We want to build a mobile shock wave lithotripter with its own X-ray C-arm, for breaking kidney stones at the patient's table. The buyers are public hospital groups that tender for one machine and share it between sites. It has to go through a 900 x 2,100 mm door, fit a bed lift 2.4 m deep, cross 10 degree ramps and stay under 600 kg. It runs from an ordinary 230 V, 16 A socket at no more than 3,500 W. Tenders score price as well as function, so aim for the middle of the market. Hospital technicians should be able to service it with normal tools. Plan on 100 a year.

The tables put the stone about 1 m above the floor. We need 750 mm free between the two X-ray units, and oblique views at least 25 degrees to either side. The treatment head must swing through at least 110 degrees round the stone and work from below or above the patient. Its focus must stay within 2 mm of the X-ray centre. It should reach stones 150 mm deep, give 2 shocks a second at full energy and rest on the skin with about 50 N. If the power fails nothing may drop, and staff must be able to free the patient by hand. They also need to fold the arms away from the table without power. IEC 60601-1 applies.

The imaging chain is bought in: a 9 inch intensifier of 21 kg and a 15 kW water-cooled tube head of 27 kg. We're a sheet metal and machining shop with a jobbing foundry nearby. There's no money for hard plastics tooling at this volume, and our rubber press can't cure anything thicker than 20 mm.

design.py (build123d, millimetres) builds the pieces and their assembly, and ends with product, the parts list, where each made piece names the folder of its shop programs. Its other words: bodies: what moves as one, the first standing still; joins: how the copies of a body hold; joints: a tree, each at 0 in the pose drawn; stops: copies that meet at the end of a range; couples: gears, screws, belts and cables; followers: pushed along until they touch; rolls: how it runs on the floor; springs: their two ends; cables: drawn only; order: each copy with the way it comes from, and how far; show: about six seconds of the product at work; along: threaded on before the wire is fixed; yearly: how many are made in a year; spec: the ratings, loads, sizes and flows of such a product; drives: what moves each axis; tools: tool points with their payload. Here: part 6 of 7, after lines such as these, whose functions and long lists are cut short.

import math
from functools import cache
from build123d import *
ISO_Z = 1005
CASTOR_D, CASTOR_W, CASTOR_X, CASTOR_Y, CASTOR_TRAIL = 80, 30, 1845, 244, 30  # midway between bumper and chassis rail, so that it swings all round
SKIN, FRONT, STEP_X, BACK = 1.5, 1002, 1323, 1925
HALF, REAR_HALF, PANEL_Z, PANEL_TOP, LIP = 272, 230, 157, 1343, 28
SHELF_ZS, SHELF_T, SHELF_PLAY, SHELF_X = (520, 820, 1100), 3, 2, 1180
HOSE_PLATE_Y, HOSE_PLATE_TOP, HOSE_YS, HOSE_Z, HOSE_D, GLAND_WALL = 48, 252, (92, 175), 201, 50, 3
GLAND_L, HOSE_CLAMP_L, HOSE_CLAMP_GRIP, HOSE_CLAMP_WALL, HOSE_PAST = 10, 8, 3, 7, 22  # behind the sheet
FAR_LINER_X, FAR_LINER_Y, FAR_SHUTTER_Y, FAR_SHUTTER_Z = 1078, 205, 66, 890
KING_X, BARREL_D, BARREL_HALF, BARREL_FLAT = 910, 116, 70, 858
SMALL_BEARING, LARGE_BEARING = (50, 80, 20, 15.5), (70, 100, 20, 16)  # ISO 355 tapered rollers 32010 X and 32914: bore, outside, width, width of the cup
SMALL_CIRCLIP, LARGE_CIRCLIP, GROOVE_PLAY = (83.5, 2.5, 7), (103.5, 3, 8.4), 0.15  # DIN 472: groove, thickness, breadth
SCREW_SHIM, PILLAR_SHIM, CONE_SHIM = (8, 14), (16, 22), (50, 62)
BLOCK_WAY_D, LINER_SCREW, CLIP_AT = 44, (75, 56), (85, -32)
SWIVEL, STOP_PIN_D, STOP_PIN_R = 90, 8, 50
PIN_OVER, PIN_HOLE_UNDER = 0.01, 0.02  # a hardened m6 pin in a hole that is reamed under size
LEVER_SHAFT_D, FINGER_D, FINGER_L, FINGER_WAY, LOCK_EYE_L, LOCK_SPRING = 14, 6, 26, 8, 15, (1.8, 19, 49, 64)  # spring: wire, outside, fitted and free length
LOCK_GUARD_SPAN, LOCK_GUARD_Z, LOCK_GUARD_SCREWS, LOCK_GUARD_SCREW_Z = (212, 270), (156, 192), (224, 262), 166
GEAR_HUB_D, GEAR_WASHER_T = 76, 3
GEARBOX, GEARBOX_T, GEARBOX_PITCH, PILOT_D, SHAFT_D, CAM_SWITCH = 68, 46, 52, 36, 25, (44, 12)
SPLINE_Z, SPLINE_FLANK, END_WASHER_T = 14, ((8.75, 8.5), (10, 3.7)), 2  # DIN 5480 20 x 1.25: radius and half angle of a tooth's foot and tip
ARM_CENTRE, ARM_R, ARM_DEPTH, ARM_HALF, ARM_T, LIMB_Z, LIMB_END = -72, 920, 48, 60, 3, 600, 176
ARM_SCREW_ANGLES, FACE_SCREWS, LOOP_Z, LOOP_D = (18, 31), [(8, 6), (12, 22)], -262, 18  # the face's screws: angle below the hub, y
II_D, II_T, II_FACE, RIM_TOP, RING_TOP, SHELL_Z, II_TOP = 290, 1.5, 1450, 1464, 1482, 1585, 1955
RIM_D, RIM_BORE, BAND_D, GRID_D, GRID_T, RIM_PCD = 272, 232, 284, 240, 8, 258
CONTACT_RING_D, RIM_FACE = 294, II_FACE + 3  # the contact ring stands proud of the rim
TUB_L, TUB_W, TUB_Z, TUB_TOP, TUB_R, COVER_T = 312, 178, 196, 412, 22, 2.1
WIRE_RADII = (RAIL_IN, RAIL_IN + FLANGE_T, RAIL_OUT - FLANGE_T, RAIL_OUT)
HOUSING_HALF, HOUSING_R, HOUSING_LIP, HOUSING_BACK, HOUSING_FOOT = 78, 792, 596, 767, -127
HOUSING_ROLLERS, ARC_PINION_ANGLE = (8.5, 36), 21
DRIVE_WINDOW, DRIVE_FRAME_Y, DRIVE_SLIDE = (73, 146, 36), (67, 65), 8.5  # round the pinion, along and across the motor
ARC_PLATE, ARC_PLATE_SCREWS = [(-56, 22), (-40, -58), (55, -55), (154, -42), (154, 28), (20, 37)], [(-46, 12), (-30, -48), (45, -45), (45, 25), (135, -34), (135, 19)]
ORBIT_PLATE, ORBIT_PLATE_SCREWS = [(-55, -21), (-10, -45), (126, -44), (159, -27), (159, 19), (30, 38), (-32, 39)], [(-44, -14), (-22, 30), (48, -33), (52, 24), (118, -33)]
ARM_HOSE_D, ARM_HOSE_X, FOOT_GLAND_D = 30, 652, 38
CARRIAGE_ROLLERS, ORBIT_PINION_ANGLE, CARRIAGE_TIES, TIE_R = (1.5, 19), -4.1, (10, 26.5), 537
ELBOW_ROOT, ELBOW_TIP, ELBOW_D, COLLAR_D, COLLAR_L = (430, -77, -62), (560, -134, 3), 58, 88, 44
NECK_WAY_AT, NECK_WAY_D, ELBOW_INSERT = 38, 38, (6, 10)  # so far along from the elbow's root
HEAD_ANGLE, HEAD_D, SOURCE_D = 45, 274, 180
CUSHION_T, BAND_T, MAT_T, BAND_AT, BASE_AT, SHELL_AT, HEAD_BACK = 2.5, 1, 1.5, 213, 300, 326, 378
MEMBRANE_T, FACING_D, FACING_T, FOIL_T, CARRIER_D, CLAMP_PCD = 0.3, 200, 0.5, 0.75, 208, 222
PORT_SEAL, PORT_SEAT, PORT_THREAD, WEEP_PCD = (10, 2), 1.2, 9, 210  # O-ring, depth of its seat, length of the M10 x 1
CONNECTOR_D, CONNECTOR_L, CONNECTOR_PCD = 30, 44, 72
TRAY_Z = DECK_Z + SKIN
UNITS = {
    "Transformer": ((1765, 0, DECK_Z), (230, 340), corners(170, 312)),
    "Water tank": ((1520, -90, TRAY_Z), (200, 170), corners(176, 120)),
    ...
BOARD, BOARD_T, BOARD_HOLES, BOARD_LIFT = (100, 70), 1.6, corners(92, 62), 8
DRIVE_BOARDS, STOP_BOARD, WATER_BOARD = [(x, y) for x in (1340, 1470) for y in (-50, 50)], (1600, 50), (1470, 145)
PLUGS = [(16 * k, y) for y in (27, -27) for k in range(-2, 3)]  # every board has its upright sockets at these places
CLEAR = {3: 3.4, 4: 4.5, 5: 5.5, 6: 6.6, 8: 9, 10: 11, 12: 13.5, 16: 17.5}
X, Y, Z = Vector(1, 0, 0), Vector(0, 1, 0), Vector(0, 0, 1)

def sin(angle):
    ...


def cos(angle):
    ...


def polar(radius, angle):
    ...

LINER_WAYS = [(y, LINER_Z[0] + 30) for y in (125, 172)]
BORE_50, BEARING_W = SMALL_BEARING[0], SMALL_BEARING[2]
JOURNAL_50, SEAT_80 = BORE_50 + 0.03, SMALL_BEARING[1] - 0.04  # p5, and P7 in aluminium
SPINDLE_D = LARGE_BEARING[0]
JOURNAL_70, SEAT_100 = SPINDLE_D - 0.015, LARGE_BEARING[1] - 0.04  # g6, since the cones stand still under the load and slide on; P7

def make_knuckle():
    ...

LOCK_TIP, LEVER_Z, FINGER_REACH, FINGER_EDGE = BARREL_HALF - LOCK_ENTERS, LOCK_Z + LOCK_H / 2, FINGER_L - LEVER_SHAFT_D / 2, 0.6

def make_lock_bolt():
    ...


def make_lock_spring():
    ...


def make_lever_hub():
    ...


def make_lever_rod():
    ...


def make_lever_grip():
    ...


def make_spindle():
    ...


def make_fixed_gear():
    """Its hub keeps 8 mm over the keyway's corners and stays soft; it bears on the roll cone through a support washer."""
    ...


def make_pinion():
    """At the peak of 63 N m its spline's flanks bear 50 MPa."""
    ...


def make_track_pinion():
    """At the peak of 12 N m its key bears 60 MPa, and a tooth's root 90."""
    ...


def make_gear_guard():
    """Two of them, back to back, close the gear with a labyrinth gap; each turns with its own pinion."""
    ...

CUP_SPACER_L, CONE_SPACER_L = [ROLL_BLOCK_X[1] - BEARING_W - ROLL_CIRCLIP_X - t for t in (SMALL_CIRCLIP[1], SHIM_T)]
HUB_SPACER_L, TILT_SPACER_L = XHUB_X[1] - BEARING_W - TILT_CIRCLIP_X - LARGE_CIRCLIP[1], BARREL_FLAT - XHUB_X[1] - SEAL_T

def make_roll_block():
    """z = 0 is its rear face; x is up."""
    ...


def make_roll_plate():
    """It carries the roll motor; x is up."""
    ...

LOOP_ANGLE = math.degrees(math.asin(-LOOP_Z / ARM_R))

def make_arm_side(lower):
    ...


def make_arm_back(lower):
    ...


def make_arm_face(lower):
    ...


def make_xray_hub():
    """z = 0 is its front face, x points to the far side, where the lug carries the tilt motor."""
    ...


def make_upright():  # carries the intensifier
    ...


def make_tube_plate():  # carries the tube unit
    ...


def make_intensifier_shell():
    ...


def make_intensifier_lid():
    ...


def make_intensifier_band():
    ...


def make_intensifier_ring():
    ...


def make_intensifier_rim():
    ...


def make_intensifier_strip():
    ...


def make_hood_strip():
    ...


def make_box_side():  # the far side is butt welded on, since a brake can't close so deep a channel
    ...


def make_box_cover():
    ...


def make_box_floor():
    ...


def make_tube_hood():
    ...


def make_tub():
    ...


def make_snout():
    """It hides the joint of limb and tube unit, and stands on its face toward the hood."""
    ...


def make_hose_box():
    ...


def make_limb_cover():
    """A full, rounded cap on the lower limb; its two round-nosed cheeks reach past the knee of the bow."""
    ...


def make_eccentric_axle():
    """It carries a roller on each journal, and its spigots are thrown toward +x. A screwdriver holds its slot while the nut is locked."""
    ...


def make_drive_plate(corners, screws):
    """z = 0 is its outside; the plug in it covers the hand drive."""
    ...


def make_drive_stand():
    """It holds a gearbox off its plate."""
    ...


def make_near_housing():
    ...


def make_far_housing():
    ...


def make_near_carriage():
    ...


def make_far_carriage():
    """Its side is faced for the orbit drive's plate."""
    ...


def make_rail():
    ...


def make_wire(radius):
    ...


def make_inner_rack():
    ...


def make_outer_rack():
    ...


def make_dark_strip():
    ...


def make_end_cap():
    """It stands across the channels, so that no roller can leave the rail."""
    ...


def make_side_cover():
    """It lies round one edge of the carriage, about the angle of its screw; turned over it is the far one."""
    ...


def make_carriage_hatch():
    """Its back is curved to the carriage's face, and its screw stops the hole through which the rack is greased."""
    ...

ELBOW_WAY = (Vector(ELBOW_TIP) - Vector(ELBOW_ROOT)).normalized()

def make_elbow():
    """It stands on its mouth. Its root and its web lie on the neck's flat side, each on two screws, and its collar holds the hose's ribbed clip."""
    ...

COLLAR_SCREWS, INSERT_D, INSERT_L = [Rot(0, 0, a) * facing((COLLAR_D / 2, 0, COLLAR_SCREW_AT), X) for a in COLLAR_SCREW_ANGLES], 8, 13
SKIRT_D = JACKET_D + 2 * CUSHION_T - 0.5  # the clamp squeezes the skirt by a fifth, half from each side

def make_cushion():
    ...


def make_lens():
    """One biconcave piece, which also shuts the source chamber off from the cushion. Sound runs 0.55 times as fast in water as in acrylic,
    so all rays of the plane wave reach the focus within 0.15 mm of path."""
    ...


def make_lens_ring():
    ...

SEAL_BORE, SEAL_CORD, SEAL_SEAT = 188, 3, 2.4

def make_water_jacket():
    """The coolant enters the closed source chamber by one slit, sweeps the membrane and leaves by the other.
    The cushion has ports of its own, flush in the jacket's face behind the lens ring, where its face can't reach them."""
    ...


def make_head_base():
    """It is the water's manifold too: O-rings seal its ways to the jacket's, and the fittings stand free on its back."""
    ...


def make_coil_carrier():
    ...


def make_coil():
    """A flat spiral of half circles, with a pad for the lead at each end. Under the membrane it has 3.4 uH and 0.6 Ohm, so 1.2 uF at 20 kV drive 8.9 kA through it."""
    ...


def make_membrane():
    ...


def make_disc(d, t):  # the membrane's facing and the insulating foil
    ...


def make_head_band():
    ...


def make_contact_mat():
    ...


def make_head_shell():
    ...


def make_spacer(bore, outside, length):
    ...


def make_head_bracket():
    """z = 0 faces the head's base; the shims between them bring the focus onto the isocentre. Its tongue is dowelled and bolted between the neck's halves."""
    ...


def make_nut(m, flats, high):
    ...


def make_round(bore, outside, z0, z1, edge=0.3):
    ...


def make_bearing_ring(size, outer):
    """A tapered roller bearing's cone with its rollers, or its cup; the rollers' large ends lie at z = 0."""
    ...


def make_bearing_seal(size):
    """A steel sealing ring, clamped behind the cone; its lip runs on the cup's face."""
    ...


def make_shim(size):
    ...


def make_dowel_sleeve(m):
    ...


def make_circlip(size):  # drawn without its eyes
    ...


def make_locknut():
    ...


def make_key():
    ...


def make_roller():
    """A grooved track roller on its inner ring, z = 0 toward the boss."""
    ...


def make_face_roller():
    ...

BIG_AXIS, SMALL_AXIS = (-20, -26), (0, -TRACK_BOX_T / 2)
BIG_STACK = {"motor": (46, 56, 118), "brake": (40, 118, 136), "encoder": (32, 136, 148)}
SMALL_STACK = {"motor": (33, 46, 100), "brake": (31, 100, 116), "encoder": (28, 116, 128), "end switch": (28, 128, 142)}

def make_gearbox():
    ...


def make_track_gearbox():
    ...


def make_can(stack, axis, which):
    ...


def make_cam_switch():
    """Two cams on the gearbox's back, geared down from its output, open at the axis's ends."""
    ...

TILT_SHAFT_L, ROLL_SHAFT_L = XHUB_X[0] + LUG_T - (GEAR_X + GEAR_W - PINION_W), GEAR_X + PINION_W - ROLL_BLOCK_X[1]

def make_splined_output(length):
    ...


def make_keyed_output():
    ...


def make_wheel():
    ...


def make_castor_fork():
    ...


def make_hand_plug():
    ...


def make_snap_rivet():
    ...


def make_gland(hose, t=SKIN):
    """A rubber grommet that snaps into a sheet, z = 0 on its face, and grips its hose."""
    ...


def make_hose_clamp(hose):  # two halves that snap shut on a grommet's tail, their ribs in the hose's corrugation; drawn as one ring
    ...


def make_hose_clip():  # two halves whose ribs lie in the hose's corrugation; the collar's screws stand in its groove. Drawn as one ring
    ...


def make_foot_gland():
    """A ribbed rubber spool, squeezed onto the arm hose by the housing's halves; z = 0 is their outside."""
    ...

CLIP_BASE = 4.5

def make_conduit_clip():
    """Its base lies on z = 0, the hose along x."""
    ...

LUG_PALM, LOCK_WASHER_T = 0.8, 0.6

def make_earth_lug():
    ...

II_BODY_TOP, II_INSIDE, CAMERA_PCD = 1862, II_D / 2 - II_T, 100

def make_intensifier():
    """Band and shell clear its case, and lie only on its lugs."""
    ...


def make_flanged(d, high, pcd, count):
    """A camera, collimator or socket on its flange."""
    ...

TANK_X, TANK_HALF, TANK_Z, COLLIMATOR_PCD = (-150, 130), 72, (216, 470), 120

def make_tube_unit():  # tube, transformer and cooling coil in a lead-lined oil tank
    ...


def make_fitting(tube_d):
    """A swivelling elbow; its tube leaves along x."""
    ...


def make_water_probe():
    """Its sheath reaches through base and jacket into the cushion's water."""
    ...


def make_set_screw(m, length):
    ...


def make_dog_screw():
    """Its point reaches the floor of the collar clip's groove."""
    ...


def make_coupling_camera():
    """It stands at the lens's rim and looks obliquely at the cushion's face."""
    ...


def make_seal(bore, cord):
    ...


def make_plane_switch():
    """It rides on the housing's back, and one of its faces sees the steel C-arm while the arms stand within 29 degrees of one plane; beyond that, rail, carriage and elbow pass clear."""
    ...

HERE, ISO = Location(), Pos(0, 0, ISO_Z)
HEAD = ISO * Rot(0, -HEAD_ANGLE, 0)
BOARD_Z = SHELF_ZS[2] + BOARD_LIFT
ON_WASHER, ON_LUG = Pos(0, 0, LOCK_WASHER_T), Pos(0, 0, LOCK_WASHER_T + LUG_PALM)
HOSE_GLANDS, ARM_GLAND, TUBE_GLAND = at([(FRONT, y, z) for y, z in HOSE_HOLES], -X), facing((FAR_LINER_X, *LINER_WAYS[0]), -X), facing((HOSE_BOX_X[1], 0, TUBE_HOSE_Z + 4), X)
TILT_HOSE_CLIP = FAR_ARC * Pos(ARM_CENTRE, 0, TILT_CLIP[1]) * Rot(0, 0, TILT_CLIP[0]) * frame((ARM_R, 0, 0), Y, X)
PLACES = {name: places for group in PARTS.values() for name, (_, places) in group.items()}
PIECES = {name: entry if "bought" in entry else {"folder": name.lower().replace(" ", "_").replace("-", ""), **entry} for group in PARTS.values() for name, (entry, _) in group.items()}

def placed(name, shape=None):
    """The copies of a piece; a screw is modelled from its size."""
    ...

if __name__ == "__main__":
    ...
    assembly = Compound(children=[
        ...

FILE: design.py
        *placed("Lock spring", make_lock_spring()),  # Lock spring
        *placed("Near wheel", make_wheel()),  # Near wheel
        *placed("Far wheel", make_wheel()),  # Far wheel
        *placed("Near castor fork", make_castor_fork()),  # Near castor fork
        *placed("Far castor fork", make_castor_fork()),  # Far castor fork
        *placed("Near castor wheel", make_round(10.1, CASTOR_D, -CASTOR_W / 2, CASTOR_W / 2, 3)),  # Near castor wheel
        *placed("Far castor wheel", make_round(10.1, CASTOR_D, -CASTOR_W / 2, CASTOR_W / 2, 3)),  # Far castor wheel
        *placed("Lever hub", make_lever_hub()),  # Lever hub
        *placed("Lever rod", make_lever_rod()),  # Lever rod
        *placed("Lever grip", make_lever_grip()),  # Lever grip
        *placed("Lever finger", make_round(0, FINGER_D + PIN_OVER, 0, FINGER_L, FINGER_EDGE)),  # Lever finger
        *placed("Lever set screw", make_set_screw(5, 12)),  # Lever set screw
        *placed("Lock bolt", make_lock_bolt()),  # Lock bolt
        *placed("Knuckle", make_knuckle()),  # Knuckle
        *placed("Swivel cone", make_bearing_ring(SMALL_BEARING, False)),  # Swivel cone
        *placed("Swivel seal", make_bearing_seal(SMALL_BEARING)),  # Swivel seal
        *placed("Stop pin", make_round(0, STOP_PIN_D + PIN_OVER, 0, 24, 0.6)),  # Stop pin
        *placed("Spindle", make_spindle()),  # Spindle
        *placed("Spindle dowel", make_round(0, 10, 0, 24, 0.6)),  # Spindle dowel
        *placed("Spindle bolt"),  # Spindle bolt
        *placed("Tilt spacer", make_spacer(SPINDLE_D + 0.1, 84, TILT_SPACER_L)),  # Tilt spacer
        *placed("Tilt cone", make_bearing_ring(LARGE_BEARING, False)),  # Tilt cone
        *placed("Tilt seal", make_bearing_seal(LARGE_BEARING)),  # Tilt seal
        *placed("Gear key", make_key()),  # Gear key
        *placed("Fixed gear", make_fixed_gear()),  # Fixed gear
        *placed("Gear washer", make_round(CONE_SHIM[0] + 0.05, CONE_SHIM[1], 0, GEAR_WASHER_T)),  # Gear washer
        *placed("Roll cone", make_bearing_ring(SMALL_BEARING, False)),  # Roll cone
        *placed("Roll seal", make_bearing_seal(SMALL_BEARING)),  # Roll seal
        *placed("Cone spacer", make_spacer(BORE_50 + 0.1, 58, CONE_SPACER_L)),  # Cone spacer
        *placed("Cone shim", make_shim(CONE_SHIM)),  # Cone shim
        *placed("Locknut", make_locknut()),  # Locknut
        *placed("X-ray hub", make_xray_hub()),  # X-ray hub
        *placed("Hub circlip", make_circlip(LARGE_CIRCLIP)),  # Hub circlip
        *placed("Hub spacer", make_spacer(90, SEAT_100 - 0.1, HUB_SPACER_L)),  # Hub spacer
        *placed("Tilt cup", make_bearing_ring(LARGE_BEARING, True)),  # Tilt cup
        *placed("Upper arm side", make_arm_side(False)),  # Upper arm side
        *placed("Upper arm back", make_arm_back(False)),  # Upper arm back
        *placed("Upper arm face", make_arm_face(False)),  # Upper arm face
        *placed("Lower arm side", make_arm_side(True)),  # Lower arm side
        *placed("Lower arm back", make_arm_back(True)),  # Lower arm back
        *placed("Lower arm face", make_arm_face(True)),  # Lower arm face
        *placed("Upright", make_upright()),  # Upright
        *placed("Tube plate", make_tube_plate()),  # Tube plate
        *placed("Arm screw"),  # Arm screw
        *placed("Arm face screw"),  # Arm face screw
        *placed("Tilt hose clip", make_conduit_clip()),  # Tilt hose clip
        *placed("Tilt hose clip screw"),  # Tilt hose clip screw
        *placed("Tilt gearbox", make_gearbox()),  # Tilt gearbox
        *placed("Tilt motor", make_can(BIG_STACK, BIG_AXIS, "motor")),  # Tilt motor
        *placed("Tilt brake", make_can(BIG_STACK, BIG_AXIS, "brake")),  # Tilt brake
        *placed("Tilt encoder", make_can(BIG_STACK, BIG_AXIS, "encoder")),  # Tilt encoder
        *placed("Tilt end switch", make_cam_switch()),  # Tilt end switch
        *placed("Tilt gearbox screw"),  # Tilt gearbox screw
        *placed("Tilt guard", make_gear_guard()),  # Tilt guard
        *placed("Tilt guard screw"),  # Tilt guard screw
        *placed("Intensifier", make_intensifier()),  # Intensifier
        *placed("Intensifier bolt"),  # Intensifier bolt
        *placed("X-ray camera", make_flanged(80, 76, CAMERA_PCD, 3)),  # X-ray camera
        *placed("Camera screw"),  # Camera screw
        *placed("Grid", make_round(0, GRID_D, 0, GRID_T)),  # Grid
        *placed("Intensifier rim", make_intensifier_rim()),  # Intensifier rim
        *placed("Contact ring", make_round(RIM_D, CONTACT_RING_D, 0, RIM_TOP - II_FACE, 2)),  # Contact ring
        *placed("Rim screw"),  # Rim screw
        *placed("Intensifier band", make_intensifier_band()),  # Intensifier band
        *placed("Intensifier band screw"),  # Intensifier band screw
        *placed("Intensifier ring", make_intensifier_ring()),  # Intensifier ring
        *placed("Intensifier shell", make_intensifier_shell()),  # Intensifier shell
        *placed("Intensifier lid", make_intensifier_lid()),  # Intensifier lid
        *placed("Intensifier strip", make_intensifier_strip()),  # Intensifier strip
        *placed("Intensifier strip screw"),  # Intensifier strip screw
        *placed("Box floor", make_box_floor()),  # Box floor
        *placed("Box floor screw"),  # Box floor screw
        *placed("Box cover", make_box_cover()),  # Box cover
        *placed("Box side", make_box_side()),  # Box side
        *placed("Box cover screw"),  # Box cover screw
        *placed("Tube unit", make_tube_unit()),  # Tube unit
        *placed("Tube bolt"),  # Tube bolt
        *placed("Collimator", make_flanged(100, 100, COLLIMATOR_PCD, 4)),  # Collimator
        *placed("Collimator screw"),  # Collimator screw
        *placed("Tube tub", make_tub()),  # Tube tub
        *placed("Tub screw"),  # Tub screw
        *placed("Tube hood", make_tube_hood()),  # Tube hood
        *placed("Hood strip", make_hood_strip()),  # Hood strip
        *placed("Hood screw"),  # Hood screw
        *placed("Hose box", make_hose_box()),  # Hose box
        *placed("Tube hose gland", make_gland(HOSE_D)),  # Tube hose gland
        *placed("Tube hose clamp", make_hose_clamp(HOSE_D)),  # Tube hose clamp
        *placed("Loop gland", make_gland(LOOP_D, ARM_T + 0.1)),  # Loop gland
        *placed("Hose box screw"),  # Hose box screw
        *placed("Snout", make_snout()),  # Snout
        *placed("Snout screw"),  # Snout screw
        *placed("Limb cover", make_limb_cover()),  # Limb cover
        *placed("Limb cover screw"),  # Limb cover screw
        *placed("Tilt shaft", make_splined_output(TILT_SHAFT_L)),  # Tilt shaft
        *placed("Tilt pinion", make_pinion()),  # Tilt pinion
        *placed("Tilt pinion washer", make_round(CLEAR[6], 22, 0, END_WASHER_T)),  # Tilt pinion washer
        *placed("Tilt pinion screw"),  # Tilt pinion screw
        *placed("Roll block", make_roll_block()),  # Roll block
        *placed("Roll cup", make_bearing_ring(SMALL_BEARING, True)),  # Roll cup
        *placed("Roll circlip", make_circlip(SMALL_CIRCLIP)),  # Roll circlip
        *placed("Cup spacer", make_spacer(70, SEAT_80 - 0.1, CUP_SPACER_L)),  # Cup spacer
        *placed("Roll plate", make_roll_plate()),  # Roll plate
        *placed("Roll plate screw"),  # Roll plate screw
        *placed("Roll gearbox", make_gearbox()),  # Roll gearbox
        *placed("Roll motor", make_can(BIG_STACK, BIG_AXIS, "motor")),  # Roll motor
        *placed("Roll brake", make_can(BIG_STACK, BIG_AXIS, "brake")),  # Roll brake
        *placed("Roll encoder", make_can(BIG_STACK, BIG_AXIS, "encoder")),  # Roll encoder
        *placed("Roll end switch", make_cam_switch()),  # Roll end switch
        *placed("Roll gearbox screw"),  # Roll gearbox screw
        *placed("Near housing", make_near_housing()),  # Near housing
        *placed("Far housing", make_far_housing()),  # Far housing
        *placed("Roll dowel", make_dowel_sleeve(8)),  # Roll dowel
        *placed("Housing dowel", make_dowel_sleeve(6)),  # Housing dowel
        *placed("Housing gland", make_foot_gland()),  # Housing gland
        *placed("Housing bolt"),  # Housing bolt
        *placed("Housing tie"),  # Housing tie
        *placed("Grease screw"),  # Grease screw
        *placed("Roll guard", make_gear_guard()),  # Roll guard
        *placed("Roll guard screw"),  # Roll guard screw
        *placed("Housing roller shim", make_shim(SCREW_SHIM)),  # Housing roller shim
        *placed("Housing roller", make_roller()),  # Housing roller
        *placed("Housing roller screw"),  # Housing roller screw
        *placed("Housing eccentric", make_eccentric_axle()),  # Housing eccentric
        *placed("Housing eccentric washer", make_round(6.4, 12, 0, 1.6, 0.1)),  # Housing eccentric washer
        *placed("Housing eccentric nut", make_nut(6, 10, 5.2)),  # Housing eccentric nut
        *placed("Arc gearbox", make_track_gearbox()),  # Arc gearbox
        *placed("Arc motor", make_can(SMALL_STACK, SMALL_AXIS, "motor")),  # Arc motor
        *placed("Arc brake", make_can(SMALL_STACK, SMALL_AXIS, "brake")),  # Arc brake
        *placed("Arc encoder", make_can(SMALL_STACK, SMALL_AXIS, "encoder")),  # Arc encoder
        *placed("Arc end switch", make_can(SMALL_STACK, SMALL_AXIS, "end switch")),  # Arc end switch
        *placed("Arc gearbox screw"),  # Arc gearbox screw
        *placed("Arc plate", make_drive_plate(ARC_PLATE, ARC_PLATE_SCREWS)),  # Arc plate
        *placed("Arc stand", make_drive_stand()),  # Arc stand
        *placed("Arc stand screw"),  # Arc stand screw
        *placed("Arc plate screw"),  # Arc plate screw
        *placed("Arc hand plug", make_hand_plug()),  # Arc hand plug
        *placed("Roll hand plug", make_hand_plug()),  # Roll hand plug
        *placed("Plane switch", make_plane_switch()),  # Plane switch
        *placed("Plane switch screw"),  # Plane switch screw
        *placed("Roll shaft", make_splined_output(ROLL_SHAFT_L)),  # Roll shaft
        *placed("Roll pinion", make_pinion()),  # Roll pinion
        *placed("Roll pinion washer", make_round(CLEAR[6], 22, 0, END_WASHER_T)),  # Roll pinion washer
        *placed("Roll pinion screw"),  # Roll pinion screw
        *placed("Arc shaft", make_keyed_output()),  # Arc shaft
        *placed("Arc pinion", make_track_pinion()),  # Arc pinion
        *placed("Arc pinion washer", make_round(CLEAR[5], 18, 0, END_WASHER_T)),  # Arc pinion washer
        *placed("Arc pinion screw"),  # Arc pinion screw
        *placed("Rail", make_rail()),  # Rail
        *placed("Inner channel wire", make_wire(WIRE_RADII[1])),  # Inner channel wire
        *placed("Outer channel wire", make_wire(WIRE_RADII[2])),  # Outer channel wire
        *placed("Back wire", make_wire(WIRE_RADII[3])),  # Back wire
        *placed("Inner rack", make_inner_rack()),  # Inner rack
        *placed("Outer rack", make_outer_rack()),  # Outer rack
        *placed("Dark strip", make_dark_strip()),  # Dark strip
        *placed("Dark strip screw"),  # Dark strip screw
        *placed("End cap", make_end_cap()),  # End cap
        *placed("End cap screw"),  # End cap screw
        *placed("Orbit shaft", make_keyed_output()),  # Orbit shaft
        *placed("Orbit pinion", make_track_pinion()),  # Orbit pinion
        *placed("Orbit pinion washer", make_round(CLEAR[5], 18, 0, END_WASHER_T)),  # Orbit pinion washer
        *placed("Orbit pinion screw"),  # Orbit pinion screw
        *placed("Near carriage", make_near_carriage()),  # Near carriage
        *placed("Far carriage", make_far_carriage()),  # Far carriage
        *placed("Tongue dowel", make_dowel_sleeve(8)),  # Tongue dowel
        *placed("Carriage dowel", make_dowel_sleeve(6)),  # Carriage dowel
        *placed("Carriage tie"),  # Carriage tie
        *placed("Carriage roller shim", make_shim(SCREW_SHIM)),  # Carriage roller shim
        *placed("Carriage roller", make_roller()),  # Carriage roller
        *placed("Face roller", make_face_roller()),  # Face roller
        *placed("Carriage roller screw"),  # Carriage roller screw
        *placed("Carriage eccentric", make_eccentric_axle()),  # Carriage eccentric
        *placed("Carriage eccentric washer", make_round(6.4, 12, 0, 1.6, 0.1)),  # Carriage eccentric washer
        *placed("Carriage eccentric nut", make_nut(6, 10, 5.2)),  # Carriage eccentric nut
        *placed("Orbit gearbox", make_track_gearbox()),  # Orbit gearbox
        *placed("Orbit motor", make_can(SMALL_STACK, SMALL_AXIS, "motor")),  # Orbit motor
        *placed("Orbit brake", make_can(SMALL_STACK, SMALL_AXIS, "brake")),  # Orbit brake
        *placed("Orbit encoder", make_can(SMALL_STACK, SMALL_AXIS, "encoder")),  # Orbit encoder
        *placed("Orbit end switch", make_can(SMALL_STACK, SMALL_AXIS, "end switch")),  # Orbit end switch
        *placed("Orbit gearbox screw"),  # Orbit gearbox screw
        *placed("Orbit plate", make_drive_plate(ORBIT_PLATE, ORBIT_PLATE_SCREWS)),  # Orbit plate
        *placed("Orbit stand", make_drive_stand()),  # Orbit stand
        *placed("Orbit stand screw"),  # Orbit stand screw
        *placed("Orbit plate screw"),  # Orbit plate screw
        *placed("Orbit hand plug", make_hand_plug()),  # Orbit hand plug
        *placed("Side cover", make_side_cover()),  # Side cover
        *placed("Carriage hatch", make_carriage_hatch()),  # Carriage hatch
        *placed("Carriage hatch screw"),  # Carriage hatch screw
        *placed("Side cover screw"),  # Side cover screw
        *placed("Hose elbow", make_elbow()),  # Hose elbow
        *placed("Elbow insert", make_round(5, ELBOW_INSERT[0], -ELBOW_INSERT[1], 0, 0.1)),  # Elbow insert
        *placed("Elbow screw"),  # Elbow screw
        *placed("Collar clip", make_hose_clip()),  # Collar clip
        *placed("Collar insert", make_round(6, INSERT_D, -INSERT_L, -1)),  # Collar insert
        *placed("Collar screw", make_dog_screw()),  # Collar screw
        *placed("Head bracket", make_head_bracket()),  # Head bracket
        *placed("Bracket shim", make_shim(SCREW_SHIM)),  # Bracket shim
        *placed("Tongue bolt"),  # Tongue bolt
        *placed("Head base", make_head_base()),  # Head base
        *placed("Head lock washer", make_round(5.3, 10, 0, LOCK_WASHER_T, 0.1)),  # Head lock washer
        *placed("Head earth lug", make_earth_lug()),  # Head earth lug
        *placed("Head earth screw"),  # Head earth screw
        *placed("Bracket dowel", make_round(0, 6, 0, 24, 0.6)),  # Bracket dowel
        *placed("Bracket bolt"),  # Bracket bolt
        *placed("Coil carrier", make_coil_carrier()),  # Coil carrier
        *placed("Coil", make_coil()),  # Coil
        *placed("Pulse connector", make_flanged(CONNECTOR_D, CONNECTOR_L, CONNECTOR_PCD, 2)),  # Pulse connector
        *placed("Connector screw"),  # Connector screw
        *placed("Insulating foil", make_disc(CARRIER_D, FOIL_T)),  # Insulating foil
        *placed("Membrane", make_membrane()),  # Membrane
        *placed("Membrane facing", make_disc(FACING_D, FACING_T)),  # Membrane facing
        *placed("Membrane seal", make_seal(SEAL_BORE, SEAL_CORD)),  # Membrane seal
        *placed("Water jacket", make_water_jacket()),  # Water jacket
        *placed("Membrane screw"),  # Membrane screw
        *placed("Port seal", make_seal(*PORT_SEAL)),  # Port seal
        *placed("Water fitting", make_fitting(10)),  # Water fitting
        *placed("Vent fitting", make_fitting(6)),  # Vent fitting
        *placed("Water probe", make_water_probe()),  # Water probe
        *placed("Lens seal", make_seal(SEAL_BORE, SEAL_CORD)),  # Lens seal
        *placed("Lens", make_lens()),  # Lens
        *placed("Lens ring", make_lens_ring()),  # Lens ring
        *placed("Lens screw"),  # Lens screw
        *placed("Coupling camera", make_coupling_camera()),  # Coupling camera
        *placed("Cushion", make_cushion()),  # Cushion
        *placed("Cushion clamp", make_round(SKIRT_D - 0.5, SKIRT_D + 1.1, 0, 12, 0.1)),  # Cushion clamp
        *placed("Head band", make_head_band()),  # Head band
        *placed("Contact mat", make_contact_mat()),  # Contact mat
        *placed("Mat rivet", make_snap_rivet()),  # Mat rivet
        *placed("Head band screw"),  # Head band screw
        *placed("Shell post", make_spacer(CLEAR[5], 16, HEAD_BACK - COVER_T - SHELL_AT)),  # Shell post
        *placed("Head shell", make_head_shell()),  # Head shell
        *placed("Shell screw"),  # Shell screw
    ])


# ---- How it goes together
def each(*names):
    """The copies of these pieces; a name with a number is that one copy."""
    return [copy for name in names for copy in ([f"{name}-{k + 1}" for k in range(len(PLACES[name]))] if name in PLACES else [name])]


def joined(how, first, *others):
    return [[a, b, how] for a in each(first) for b in each(*others)]


def axis_of(copy):
    name, _, number = copy.rpartition("-")
    return Plane(PLACES[name][int(number) - 1]).z_dir


def rounded(vector):
    return [round(v, 4) + 0.0 for v in Vector(vector)]


def put(*names, way=Z, travel=60, **more):
    return [{"put": each(*names), "from": rounded(way), "travel": travel, **more}]


def bring(*names, moves):
    """A way in of several straight moves, listed from the place outward."""
    return [{"put": each(*names), "path": [rounded(move) for move in moves]}]


def drive_in(*names, travel=None, back=1, then=None):
    """Screws, pins and rings come along their own axes; those that share one go in together."""
    ways = {}
    for copy in each(*names):
        ways.setdefault(tuple(rounded(axis_of(copy) * back)), []).append(copy)
    travel = travel or int(PIECES[each(*names)[0].rpartition("-")[0]]["bought"].rpartition("x")[2]) + 2
    return [step for way, copies in ways.items() for step in (bring(*copies, moves=[Vector(way) * travel, *then]) if then else put(*copies, way=way, travel=travel))]


def group(name, *steps, way=Z, travel=60, moves=None):
    return [{"group": name, "steps": sum(steps, [])}] + (bring("@" + name, moves=moves) if moves else put("@" + name, way=way, travel=travel))


def along_arc(angle):
    return {"at": [0, 0, ISO_Z], "axis": [0, -1, 0], "angle": angle}


def gearmotor(axis):
    return [name for part in ("gearbox", "motor", "brake", "encoder", "end switch", "shaft") if (name := f"{axis} {part}") in PLACES]


def pinion_steps(axis, way):
    """A pinion is slid onto its shaft's shoulder and screwed fast."""
    return put(f"{axis} pinion", way=way) + drive_in(f"{axis} pinion washer", travel=10) + drive_in(f"{axis} pinion screw")


def numbers(name, first, last):
    return [f"{name}-{k}" for k in range(first, last + 1)]


WIRES = ("Inner channel wire", "Outer channel wire", "Back wire")
POSTS = ("Front post", "Middle post", "Rear post")
# Every screw on a link that moves, and the lever's grip, goes in with threadlocker, for which there is no join
JOINS = [
    # Chassis and frame: MIG fillet welds.
    *joined("weld", "Deck", "Chassis rail", "Cross member", "Castor pad", "Axle beam", "Bumper", "Foot boss", "Mast", *POSTS, "Front plinth", "Step plinth", "Side plinth"),
    *joined("weld", "Chassis rail", "Cross member"), *joined("weld", "Axle beam", "Chassis rail", "Stub axle", "Bumper stay"), *joined("weld", "Front bumper", "Bumper stay"),
    *joined("weld", "Window rail", "Front post"), *joined("weld", "Roof", "Mast", *POSTS), *joined("weld", "Mast", "Recess floor", "Recess roof"), *joined("weld", "Window rail", "Recess floor"),
    *[[runner, f"{post}-{k // 3 + 1}", "weld"] for k, runner in enumerate(each("Runner")) for post in POSTS[1:]], *[[nut, f"Runner-{k // 2 + 1}", "crimp"] for k, nut in enumerate(each("Runner nut"))],
    *joined("weld", "Front cover", "Cover post", "Cover cheek"), *joined("weld", "Pole plate", "Pole foot", "Pole"), *joined("weld", "Stay block", "Pole stay"),
    # X-ray arm and intensifier shell: TIG seams, ground flush.
    *[j for half, plate in (("Upper", "Upright"), ("Lower", "Tube plate")) for j in joined("weld", f"{half} arm side", f"{half} arm back", f"{half} arm face", "X-ray hub", plate)
      + joined("weld", "X-ray hub", f"{half} arm back", f"{half} arm face")],
    *joined("weld", "Intensifier shell", "Intensifier lid"), *joined("weld", "Box cover", "Box side"), *joined("weld", "Pulse hood", "Front hood end", "Rear hood end"),
    *[[stud, panel, "press"] for stud, panel in zip(each("Panel stud"), ["Button strip-1"] + ["Front panel-1"] * 2 + ["Hose plate-1"] * 2)],
    *[[nut, f"Rear post-{post}", "crimp"] for nut, post in zip(each("Post nut"), (1, 1, 1, 2, 2, 2, 1))], *[[nut, f"Middle post-{k // 3 + 1}", "crimp"] for k, nut in enumerate(each("Middle post nut"))], *joined("snap", "Deck", "Grommet"), *joined("crimp", "Far side panel", "Hose strap nut"),
    *[j for piece in ("Window rail", "Roof", "Pulse shelf", "X-ray shelf", "Control shelf") for j in joined("crimp", piece, f"{piece} nut")],

    *joined("press", "Knuckle", "Swivel cone", "Stop pin"), ["Upper block-1", "Swivel cup-1", "press"], ["Lower block-1", "Swivel cup-2", "press"],
    *joined("press", "Spindle", "Spindle dowel", "Gear key"), *joined("press", "X-ray hub", "Tilt cup"), *joined("press", "Roll block", "Roll cup"),
    *joined("snap", "X-ray hub", "Hub circlip"), *joined("snap", "Roll block", "Roll circlip"),
    *joined("press", "Far housing", "Roll dowel", "Housing dowel"), *joined("press", "Far carriage", "Tongue dowel", "Carriage dowel"),
    *joined("press", "Lever hub", "Lever rod", "Lever finger"), *joined("press", "Pole", "Pole plug"), *joined("press", "Head base", "Bracket dowel"),
    *joined("press", "Hose elbow", "Collar insert", "Elbow insert"),  # the knurled inserts are melted in
    *[[f"{axis} hand plug-1", f"{piece}-1", "press"] for axis, piece in (("Arc", "Arc plate"), ("Orbit", "Orbit plate"), ("Roll", "Far housing"))],
    *joined("glue", "Intensifier rim", "Contact ring"), *joined("glue", "Head band", "Contact mat"), *joined("snap", "Head band", "Mat rivet"),
    *joined("snap", "Hose plate", "Hose gland"), *joined("snap", "Far liner", "Arm hose gland", "Tilt hose gland"), *joined("snap", "Hose box", "Tube hose gland"), *joined("snap", "Lower arm back", "Loop gland"),
    *joined("snap", "Front hood end", *numbers("Hood grommet", 1, 3)), *joined("snap", "Rear hood end", *numbers("Hood grommet", 4, 5)),
    # Racks and wires are bonded into their milled seats with epoxy. The coil is potted under its foil in a vacuum, and the facing is bonded to the membrane.
    *joined("glue", "Rail", *WIRES, "Inner rack", "Outer rack", "Dark strip"), *joined("glue", "Coil carrier", "Coil", "Insulating foil"), *joined("glue", "Membrane", "Membrane facing"),
    *joined("glue", "Deck", "Light strip"), *joined("glue", "Lower block", "Home switch"), *joined("glue", "Intensifier band", "Intensifier ring"),
    *joined("clamp", "Cushion", "Cushion clamp", "Water jacket"), *[[clip, gland, "clamp"] for hose in ("Hose", "Arm hose", "Tube hose") for clip, gland in zip(each(f"{hose} clamp"), each(f"{hose} gland"))],
]

FORWARD = Vector(-cos(HEAD_ANGLE), 0, sin(HEAD_ANGLE))  # along the head, toward the focus
HEAD_STEPS = [
    put("Head base"), drive_in("Bracket dowel", back=-1), group("coil", put("Coil carrier"), put("Coil", way=FORWARD), put("Insulating foil", way=FORWARD), way=FORWARD),
    group("membrane", put("Membrane"), put("Membrane facing", way=FORWARD), way=FORWARD), put("Membrane seal", "Port seal", way=FORWARD), put("Water jacket", way=FORWARD), drive_in("Membrane screw", travel=70),
    drive_in("Water fitting", "Vent fitting", travel=20), drive_in("Water probe", travel=130), put("Lens seal", way=FORWARD),
    put("Lens", way=FORWARD), put("Lens ring", way=FORWARD), drive_in("Lens screw"), put("Coupling camera", way=FORWARD),
    put("Cushion", way=FORWARD), [{"put": each("Cushion clamp"), "in_place": "opened"}],
    group("band", put("Head band"), put("Contact mat", way=-FORWARD, travel=100), way=-FORWARD, travel=150), drive_in("Head band screw"), drive_in("Mat rivet", travel=10),
    put("Pulse connector", way=-FORWARD), drive_in("Connector screw"), put("Bracket shim", way=-FORWARD), put("Head bracket", way=-FORWARD), drive_in("Bracket bolt"),
    put("Head lock washer", way=-FORWARD), put("Head earth lug", way=-FORWARD), drive_in("Head earth screw"), put("Shell post", way=-FORWARD), put("Head shell", way=-FORWARD), drive_in("Shell screw")]


def tray_steps(side, name, fixed, set_rollers=(), dowels=()):
    """A cast half gets its fixed rollers; the far one also the eccentric axles with all their rollers, and its dowels."""
    far = side == "Far"
    steps = [put(f"{side} {name.lower()}"), drive_in(*numbers(f"{name} roller shim", 3 + 2 * far, 4 + 4 * far), travel=70), drive_in(*fixed, travel=70), drive_in(*numbers(f"{name} roller screw", 1 + 2 * far, 2 + 2 * far))]
    if far:
        steps += [put(f"{name} eccentric", way=-Y, travel=80), drive_in(f"{name} eccentric washer", travel=30), drive_in(f"{name} eccentric nut", travel=30),
                  put(*set_rollers, way=-Y, travel=40), put(*numbers(f"{name} roller shim", 1, 2), way=-Y, travel=40), put(*dowels, way=-Y, travel=80)]
    return steps


def radial(angle):
    return Vector(cos(angle), 0, sin(angle))


def fed_in(name, steps, angle):
    """A stage is rolled in by hand from the end of its guide, before its drive is fitted."""
    return [{"group": name, "steps": sum(steps, [])}] + put("@" + name, way=-Y, travel=400, turn=along_arc(angle))


def drive_steps(axis, clear):
    """Gearmotor and pinion are built on their plate, put in from the far side clear of the rail, slid into mesh and screwed down."""
    return group(f"{axis.lower()} drive", put(f"{axis} plate"), put(f"{axis} stand", way=-Y), drive_in(f"{axis} stand screw"), put(*gearmotor(axis), way=-Y), drive_in(f"{axis} gearbox screw"), pinion_steps(axis, -Y),
                 drive_in(f"{axis} hand plug", travel=10), moves=[clear, Y * 110]) + drive_in(f"{axis} plate screw")


def hung(k, liner):
    """A shutter is clamped to its liner."""
    return [put(liner), put(f"Shutter-{k}", way=-X), put(f"Hem strip-{k}", way=-X), drive_in(*numbers("Hem screw", 3 * k - 2, 3 * k)), drive_in(*numbers("Hem nut", 3 * k - 2, 3 * k), travel=12)]


RAIL_STEPS = [put("Rail"), put("Inner rack", way=-radial(-16)), put("Outer rack", way=X), put("Dark strip-1", way=-Y), put("Dark strip-2", way=Y), drive_in("Dark strip screw", travel=40),
              put(*WIRES, way=Y, travel=150, turn=along_arc(-95))]
CARRIAGE_STEPS = [
    *tray_steps("Far", "Carriage", numbers("Carriage roller", 3, 4) + numbers("Face roller", 3, 4), numbers("Face roller", 1, 2), ("Tongue dowel", "Carriage dowel")),
    group("near carriage", *tray_steps("Near", "Carriage", numbers("Carriage roller", 1, 2)),
          group("elbow", put("Hose elbow"), drive_in("Elbow insert"), drive_in("Collar insert", travel=16), put("Collar clip", way=ELBOW_WAY), drive_in("Collar screw", travel=22), way=-Y),
          drive_in("Elbow screw"), group("head", *HEAD_STEPS, way=-radial(90 - HEAD_ANGLE), travel=150), way=-Y, travel=250),
    drive_in("Tongue bolt", travel=130), drive_in("Carriage tie", travel=60), drive_in("Carriage hatch", travel=20), drive_in("Carriage hatch screw")]
THERAPY_STEPS = [
    put("Spindle"), put("Gear key"), put("Fixed gear", way=-X, travel=150), put("Gear washer", way=-X, travel=110), put("Roll seal-2", way=-X, travel=110),
    group("roll hub", put("Roll block"), put("Roll circlip", way=-X, travel=40), put("Roll cup-1", "Roll cone-1", way=-X), put("Cup spacer", "Cone spacer", way=X, travel=70), put("Cone shim", way=X), put("Roll cup-2", "Roll cone-2", way=X),
          put("Roll plate", way=X), drive_in("Roll plate screw"), put(*gearmotor("Roll"), way=-X), drive_in("Roll gearbox screw"), pinion_steps("Roll", X), way=-X, travel=150),
    put("Roll seal-1", way=-X), put("Locknut", way=-X), group("far housing", *tray_steps("Far", "Housing", numbers("Housing roller", 5, 8), numbers("Housing roller", 1, 2), ("Roll dowel", "Housing dowel")), put("Housing gland", way=-Y), drive_in("Roll hand plug", travel=10), way=Y, travel=150),
    group("near housing", *tray_steps("Near", "Housing", numbers("Housing roller", 3, 4)), drive_in("Grease screw"), way=-Y, travel=120), drive_in("Housing bolt", travel=150), drive_in("Housing tie", travel=100),
    put("Roll guard", way=X, travel=170), drive_in("Roll guard screw"), put("Plane switch", way=X), drive_in("Plane switch screw"),
    fed_in("rail", RAIL_STEPS, 100), fed_in("carriage", CARRIAGE_STEPS, -90), drive_in("End cap", travel=30), drive_in("End cap screw"),
    drive_steps("Arc", radial(ARC_PINION_ANGLE) * DRIVE_SLIDE), drive_steps("Orbit", radial(ORBIT_PINION_ANGLE) * -DRIVE_SLIDE), drive_in("Side cover", travel=40), drive_in("Side cover screw")]
# The C-arm goes onto the spindle bare, and is loaded only when the cabinet's weight stands against it.
XRAY_STEPS = [
    put("X-ray hub"), put("Upper arm side-1", "Lower arm side-1", way=-Y), put("Upper arm face", "Lower arm face", "Upper arm back", "Lower arm back", way=Y, travel=130), put("Upper arm side-2", "Lower arm side-2", way=Y),
    put("Upright", "Tube plate", way=-X), drive_in("Arm screw"), drive_in("Arm face screw"), drive_in("Loop gland", travel=20), drive_in("Tilt hose clip", travel=20), drive_in("Tilt hose clip screw", travel=30),
    put("Hub circlip", way=-X, travel=40), put("Tilt cup-1", "Tilt cone-1", way=-X), put("Hub spacer", way=X), put("Tilt cup-2", "Tilt cone-2", way=X),
    put(*gearmotor("Tilt"), way=X), drive_in("Tilt gearbox screw"), pinion_steps("Tilt", -X), put("Tilt guard", way=-X), drive_in("Tilt guard screw"), put("Limb cover", travel=40), drive_in("Limb cover screw")]
IMAGING_STEPS = [
    put("Intensifier", way=-X), drive_in("Intensifier bolt"), put("X-ray camera"), drive_in("Camera screw"), put("Intensifier band", way=-Z, travel=140), drive_in("Intensifier band screw"), put("Intensifier ring", way=-Z),
    put("Grid", way=-Z), put("Intensifier rim", way=-Z), drive_in("Rim screw"), put("Contact ring", way=-Z), group("intensifier shell", put("Intensifier shell"), put("Intensifier lid"), travel=380),
    drive_in("Intensifier strip", travel=30), drive_in("Intensifier strip screw"), bring("Box floor", moves=[Z * -30, X * 20, Y * -200]), drive_in("Box floor screw"), group("box", put("Box cover"), put("Box side", way=Y), travel=420), drive_in("Box cover screw"),
    group("tube", put("Tube unit"), put("Collimator"), drive_in("Collimator screw", travel=130), put("Tube tub", way=-Z, travel=230), drive_in("Tub screw"), put("Tube hood", travel=200), drive_in("Hood strip", travel=30), drive_in("Hood screw"), way=-X),
    drive_in("Tube bolt"), group("hose box", put("Hose box"), put("Tube hose gland", way=X), bring("Tube hose clamp", moves=[X * -20, Z * 80]), way=-Z, travel=80), drive_in("Hose box screw"), bring("Snout", moves=[Z * 70, Y * -250]), drive_in("Snout screw", travel=35)]


def units_on(floor):
    return sum([put(name, travel=400) for name, (place, _, _) in UNITS.items() if place[2] == floor], [])


def shelf(k, name, *more):
    """A shelf is fitted out on the bench, slid in on its runners from the rear, and screwed down."""
    fixings = [step for fixing in ("Shelf lock washer", "Shelf screw") for step in drive_in(*numbers(fixing, 4 * k + 1, 4 * k + 4), travel=45)]
    return group(f"{name} shelf".lower(), put(f"{name} shelf"), drive_in(f"{name} shelf nut", travel=20), units_on(SHELF_ZS[k]), drive_in(f"{name} unit screw", travel=250), *more, way=X, travel=800) + fixings


def studded(panel, first, last, *more, way, travel=40, then=None):
    studs = numbers("Panel stud", first, last)
    return group(panel.lower(), put(panel), drive_in(*studs, back=-1), *more, way=way, travel=travel) + drive_in(*numbers("Panel nut", first, last), travel=36, then=then)


ORDER = sum([
    put("Deck"), put("Chassis rail", way=-Z), put("Cross member", "Castor pad", way=-Z), put("Axle beam", way=-X), drive_in("Stub axle", travel=60), put("Bumper stay", way=-X), put("Front bumper", way=-X), put("Foot boss", way=-Z), put("Bumper", way=-Z),
    put("Mast"), put("Recess floor", "Recess roof", way=-X), put(*POSTS), put(*numbers("Runner", 1, 3), way=Y), put(*numbers("Runner", 4, 6), way=-Y),
    put("Front plinth", way=-X), put("Window rail", way=-X), put("Step plinth-1", "Side plinth-1", way=-Y), put("Step plinth-2", "Side plinth-2", way=Y),
    put("Roof"), drive_in("Post nut", "Middle post nut", "Runner nut", "Window rail nut", "Roof nut", travel=20), put("Grommet", travel=20),
    put("Near wheel", way=-Y), put("Far wheel", way=Y), drive_in("Wheel cap", travel=20), drive_in("Wheel cap screw"),
    put("Castor plate-1", "Near castor fork", "Near castor wheel", way=-Z), put("Castor plate-2", "Far castor fork", "Far castor wheel", way=-Z), drive_in("Castor screw"),
    put("Floor lock", way=-Z), drive_in("Floor lock screw"), put("Foot nut", way=-Z), put("Floor foot", way=-Z, travel=80), put("Light strip", way=-Z),
    group("far liner", *hung(2, "Far liner"), put("Arm hose gland", "Tilt hose gland", way=-X), moves=[Y * 10, X * 40, Y * 300]), drive_in("Far liner screw", travel=250), put("Arm hose clamp", way=X, travel=20),
    # The tapered bearings come apart: the cones are pressed onto the knuckle and each cup into its bare block, so that no press force passes the rollers.
    group("swivel", put("Knuckle"), put("Stop pin", way=-Z), drive_in("Swivel seal", travel=30), drive_in("Swivel cone", travel=30),
          group("lower block", put("Lower block"), put("Swivel cup-2"), way=-Z), put("Pillar"), put("Pillar shim"),
          group("upper block", put("Upper block"), put("Swivel cup-1", way=-Z), travel=130), drive_in("Pillar bolt", travel=120),
          put("Home switch", way=-Z, travel=70), put("Loop clip", way=-Z), drive_in("Loop clip screw", travel=30), put("Lock bolt", travel=120), put("Lock spring", travel=80), put("Lever bracket"), drive_in("Lever bracket screw"),
          group("lever", put("Lever hub"), drive_in("Lever rod", travel=30), drive_in("Lever set screw"), drive_in("Lever grip", travel=30), way=-Y, travel=70), put("Lever finger", way=-X, travel=90),
          put("Lock guard", way=(*polar(1, sum(LOCK_GUARD_SPAN) / 2), 0), travel=30), drive_in("Lock guard screw"), way=-X, travel=100),
    drive_in("Block bolt", travel=900),
    group("arms", *THERAPY_STEPS, put("Tilt seal-1", way=X, travel=140), group("X-ray arm", *XRAY_STEPS, moves=[X * 150, Y * 450]), put("Tilt seal-2", way=X, travel=90), put("Tilt spacer", way=X, travel=80),
          drive_in("Spindle dowel"), way=-X, travel=100), drive_in("Spindle bolt", travel=60),
    studded("Front panel", 2, 3, way=-X, then=[Z * 120, Y * -400]), drive_in("Front screw"), studded("Hose plate", 4, 5, put("Hose gland", way=-X), way=-X), bring("Hose clamp", moves=[X * 30, Z * 150, Y * 400]),
    studded("Button strip", 1, 1, put("Stop button", "Reset button", way=-X), put("Button nut", way=X), way=-X, travel=50, then=[Z * 120, Y * -400]), put("Far strip", way=-X),
    put("Apron", way=-X, travel=50), drive_in("Apron screw"),
    group("near liner", *hung(1, "Near liner"), moves=[Y * -15, X * 90, Y * -300]), drive_in("Near liner screw", travel=250), put("Window frame", travel=520),
    group("front cover", put("Front cover"), put("Cover post", "Cover cheek", way=-Z), travel=100), drive_in("Cover post screw"),
    group("water tray", put("Drip tray"), units_on(TRAY_Z), put("Tank breather"), way=X, travel=800), drive_in("Tray screw", travel=500, then=[Y * -500]),
    put("Transformer", way=X, travel=400), drive_in("Transformer screw", travel=500, then=[Y * -500]),
    *[bring(*numbers(name, 1, 4), moves=[Z * 120, Y * 200]) for name in ("Earth lock washer", "Earth lug")], drive_in("Earth screw", travel=300, then=[Y * 200]),
    shelf(0, "Pulse", group("pulse hood", put("Pulse hood"), put("Front hood end", way=-X), put("Rear hood end", way=X), drive_in("Hood grommet", travel=20), travel=250), drive_in("Pulse hood screw", travel=250)),
    shelf(1, "X-ray"),
    shelf(2, "Control", put("Board standoff"), put("Drive board", "Stop board", "Water board"), drive_in("Board screw", travel=60)),
    drive_in("Roof screw"), drive_in("Panel peg"), put("Top spacer"), put("Top plate"), drive_in("Top screw"),
    put("Near vent panel", way=-Y, travel=80), put("Far vent panel", way=Y, travel=80), drive_in("Vent panel screw"),
    bring("Near side panel", moves=[Z * 4, Y * -80]), bring("Far side panel", moves=[Z * 4, Y * 80]), drive_in("Side screw"), drive_in("Hose strap nut", travel=20), put("Hose strap", way=Y), drive_in("Hose strap screw"), put("Top bracket", way=-Y), drive_in("Top bracket screw"),
    group("rear panel", put("Rear panel"), put("Fan", way=-X), drive_in("Fan screw"), put("Mains inlet", way=X, travel=100), drive_in("Inlet screw"), drive_in("Inlet nut", travel=12),
          drive_in("Panel earth screw"), drive_in("Earth lock washer-5", travel=12), drive_in("Earth lug-5", travel=12), drive_in("Panel earth nut", travel=12), put("Control socket", "Water coupling", way=X), put("Socket nut", way=-X), way=X, travel=100), drive_in("Rear screw"),
    group("stay", put("Stay block"), put("Pole stay", way=X), way=-Y), drive_in("Stay block screw"),
    group("pole", put("Pole foot"), put("Pole plate"), put("Pole"), put("Pole sleeve", travel=410), drive_in("Sleeve screw"), put("Pole plug"), way=-Y), drive_in("Pole foot screw", travel=60, then=[Y * -150]), drive_in("Stay screw", travel=55),
    *IMAGING_STEPS,
], [])


# ---- Cables and hoses. A way is a list of (body, point, direction)
# A hose is clamped at its ends and hangs free between them; its points are given to the nearest body
# Between its grommets the tube hose is 985 long and needs 895 at a tilt of 30 degrees; the head hose is 2220 long and needs 2070 at the top of the orbit, with bends of three diameters.
def flowing(body, points, first=None, last=None):
    """A hose's way, smooth through its points."""
    points = [Vector(p) for p in points]
    ways = [first or points[1] - points[0], *[(b - a).normalized() + (c - b).normalized() for a, b, c in zip(points, points[1:], points[2:])], last or points[-1] - points[-2]]
    return [(body, p, way.normalized()) for p, way in zip(points, ways)]


def hanging(bodies, points, first=None):
    """A hose's way to the cabinet, which it enters along x; its first points go with these bodies."""
    return [(body, p, way) for body, (_, p, way) in zip([*bodies, *["frame"] * len(points)], flowing("frame", points, first, X))]


def laid(body, d, *corners):
    """A lead's way, straight between its corners, which are rounded off from five diameters away where there is room."""
    corners, way = [Vector(p) for p in corners], []
    for k, (a, b) in enumerate(zip(corners, corners[1:])):
        along, bends = (b - a).normalized(), (k > 0, k < len(corners) - 2)
        cut = min(5 * d, (b - a).length / max(sum(bends), 1) - 1)
        way += [(body, a + along * cut * bends[0], along), (body, b - along * cut * bends[1], along)]
    return way


def strand(way, radius, angle):
    """The way of one lead inside a hose."""
    side, out = way[0][2].cross(Vector(1, 2, 3)), []
    for body, p, along in way:
        side = (side - along * side.dot(along)).normalized()
        out.append((body, p + (side * cos(angle) + along.cross(side) * sin(angle)) * radius, along))
    return out


def cable(d, finish, *ways):
    return {"d": d, "finish": finish, "through": [[body, [round(v, 2) + 0.0 for v in p], rounded(along)] for way in ways for body, p, along in way]}


def wire(d, finish, *corners):
    return cable(d, finish, laid("frame", d, *corners))


def threaded(d, finish, body, head, hose, tail):
    """A lead from its place on an arm, through a hose, to its place in the cabinet."""
    return cable(d, finish, laid(body, d, *head, hose[0][1])[:-1], hose, laid("frame", d, hose[-1][1], hose[-1][1] + hose[-1][2] * 25, *tail)[1:])


def on_unit(name, x, y, z):
    return Vector(UNITS[name][0]) + Vector(x, y, z)


def plug(board, k, high=60):
    """Down from above onto a board's socket."""
    x, y = board[0] + PLUGS[k][0], board[1] + PLUGS[k][1]
    return [(x, y, BOARD_Z + high), (x, y, BOARD_Z + BOARD_T + 6)]


def chase(side, k, z, high=60):
    """Up or down beside the mast, to the control shelf."""
    x, y = CHASE_X + 12 * (k % 4), side * (100 + 12 * (k // 4))
    return [(x, y, z), (x, y, BOARD_Z + high)]


def out_of_lug(place):
    """The mouth of an earth lug's barrel, and a point 20 further on."""
    return [(place * ON_WASHER * Pos(x, 0, 2.8)).position for x in (17, 37)]


def in_head(x, y, depth):
    return (HEAD * Pos(x, y, -depth)).position


def in_arc(x, z, y):
    return Vector(x, y, ISO_Z + z)


HOSE, POWER, SIGNAL, WATER, HIGH_VOLTAGE, EARTH = "#c4c4c6 plastic", "black rubber", "#808080 plastic", "#70a8e0 plastic", "#c03020 rubber", "#60b030 plastic"
CHASE_X, GAP_Y, LOOM_AT = 1128, REAR_HALF - 17, 362
TILT_BOARD, ROLL_BOARD, ORBIT_BOARD, ARC_BOARD = DRIVE_BOARDS
MOTOR_LEADS = (("motor", 5, POWER), ("brake", 3, POWER), ("encoder", 4, SIGNAL))
ELBOW_MOUTH, LOOP_MOUTH = ISO.position + Vector(ELBOW_TIP), in_arc(ARM_CENTRE + ARM_R * cos(LOOP_ANGLE), LOOP_Z, -30)
TILT_HOSE_AT = Plane(TILT_HOSE_CLIP * Pos(0, 0, CLIP_BASE + LOOP_D / 2 + 0.5))
HEAD_HOSE = hanging(["carriage"] * 6 + ["therapy arm"] * 2, [ELBOW_MOUTH - ELBOW_WAY * 30, ELBOW_MOUTH, (624, -172, 1031), (698, -200, 1006), (739, -203, 936), (715, -178, 858), (630, -100, 760), (590, 26, 680),
                    (640, 135, 636), (790, 352, 622), (904, 546, 544), (834, 546, 396), (668, 270, 314), (716, 182, 252), (840, 152, 220), (FRONT, HOSE_YS[1], HOSE_Z)])
TUBE_HOSE = hanging(["X-ray arm"] * 2, [TUBE_GLAND.position, (334, -24, 352), (436, -202, 300), (524, -224, 292), (674, -130, 266), (926, 70, 202), (FRONT, HOSE_YS[0], HOSE_Z)], X)
ARM_HOSE = hanging(["therapy arm"] * 3, [in_arc(ARM_HOSE_X, HOUSING_FOOT + HOSE_PAST, 0), in_arc(ARM_HOSE_X, HOUSING_FOOT - 20, 0), (664, 45, 745), (660, 86, 650), (650, 95, 540), (662, 100, 440), (735, 105, 376), (835, 110, 384),
                                         (902, 118, 470), (928, 124, 640), (932, 125, 790), (1015, *LINER_WAYS[0])])
LOOP = hanging(["X-ray arm"] * 2, [LOOP_MOUTH, (864, -52, 724), (894, -74, 744), (912, -80, 808), (944, -48, 842), (KING_X + CLIP_AT[0] - 9, CLIP_AT[1], 848)], radial(-LOOP_ANGLE))
TILT_HOSE = hanging(["X-ray arm"] * 2, [*[TILT_HOSE_AT.origin + TILT_HOSE_AT.x_dir * k for k in (-10, 25)], (843, 58, 744), (884, 132, 718), (926, 178, 770), (966, 175, 844), (1015, *LINER_WAYS[1])])
# Each goes on straight through its grommet and its clamp.
for hose, before, end in ((HEAD_HOSE, 0, FRONT + HOSE_PAST), (TUBE_HOSE, HOSE_PAST, FRONT + HOSE_PAST), (ARM_HOSE, 0, FAR_LINER_X + HOSE_PAST), (LOOP, 12, FRONT + 8), (TILT_HOSE, 0, FAR_LINER_X + HOSE_PAST)):
    (body, start, way), last = hose[0], hose[-1][1]
    hose[:] = [(body, start - way * before, way)] * (before > 0) + hose + [("frame", Vector(end, last.Y, last.Z), X)]


def can_side(place, stack, axis, which, way):
    """Where a lead leaves a motor, brake or encoder, and a point clear of it."""
    d, start, end = stack[which]
    middle = (place * Pos((start + end) / 2, *axis)).position
    return [middle + way * (d / 2), middle + way * (d / 2 + 22)]


def end_switch_lead(place, k):
    """Where one of the two leads leaves the cam switch on a gearbox's back, and a point clear of it."""
    return [(place * Pos(CAM_SWITCH[0] / 2 + out, 6 * k - 3, -GEARBOX_T - CAM_SWITCH[1] / 2)).position for out in (0, 20)]


def tail_lead(place, k):
    """Where a lead leaves the limit switch on a small motor's tail, and a point clear of it."""
    d, start, end = SMALL_STACK["end switch"]
    return [(place * Pos(start + 3 + 4 * k, SMALL_AXIS[0], SMALL_AXIS[1] + d / 2 + out)).position for out in (0, 22)]


def to_guard(k):
    """Down from above onto one of the guard relay's inputs."""
    return [on_unit("Guard relay", 10 * k - 15, 18, z) for z in (BOARD_LIFT + 130, 70)]
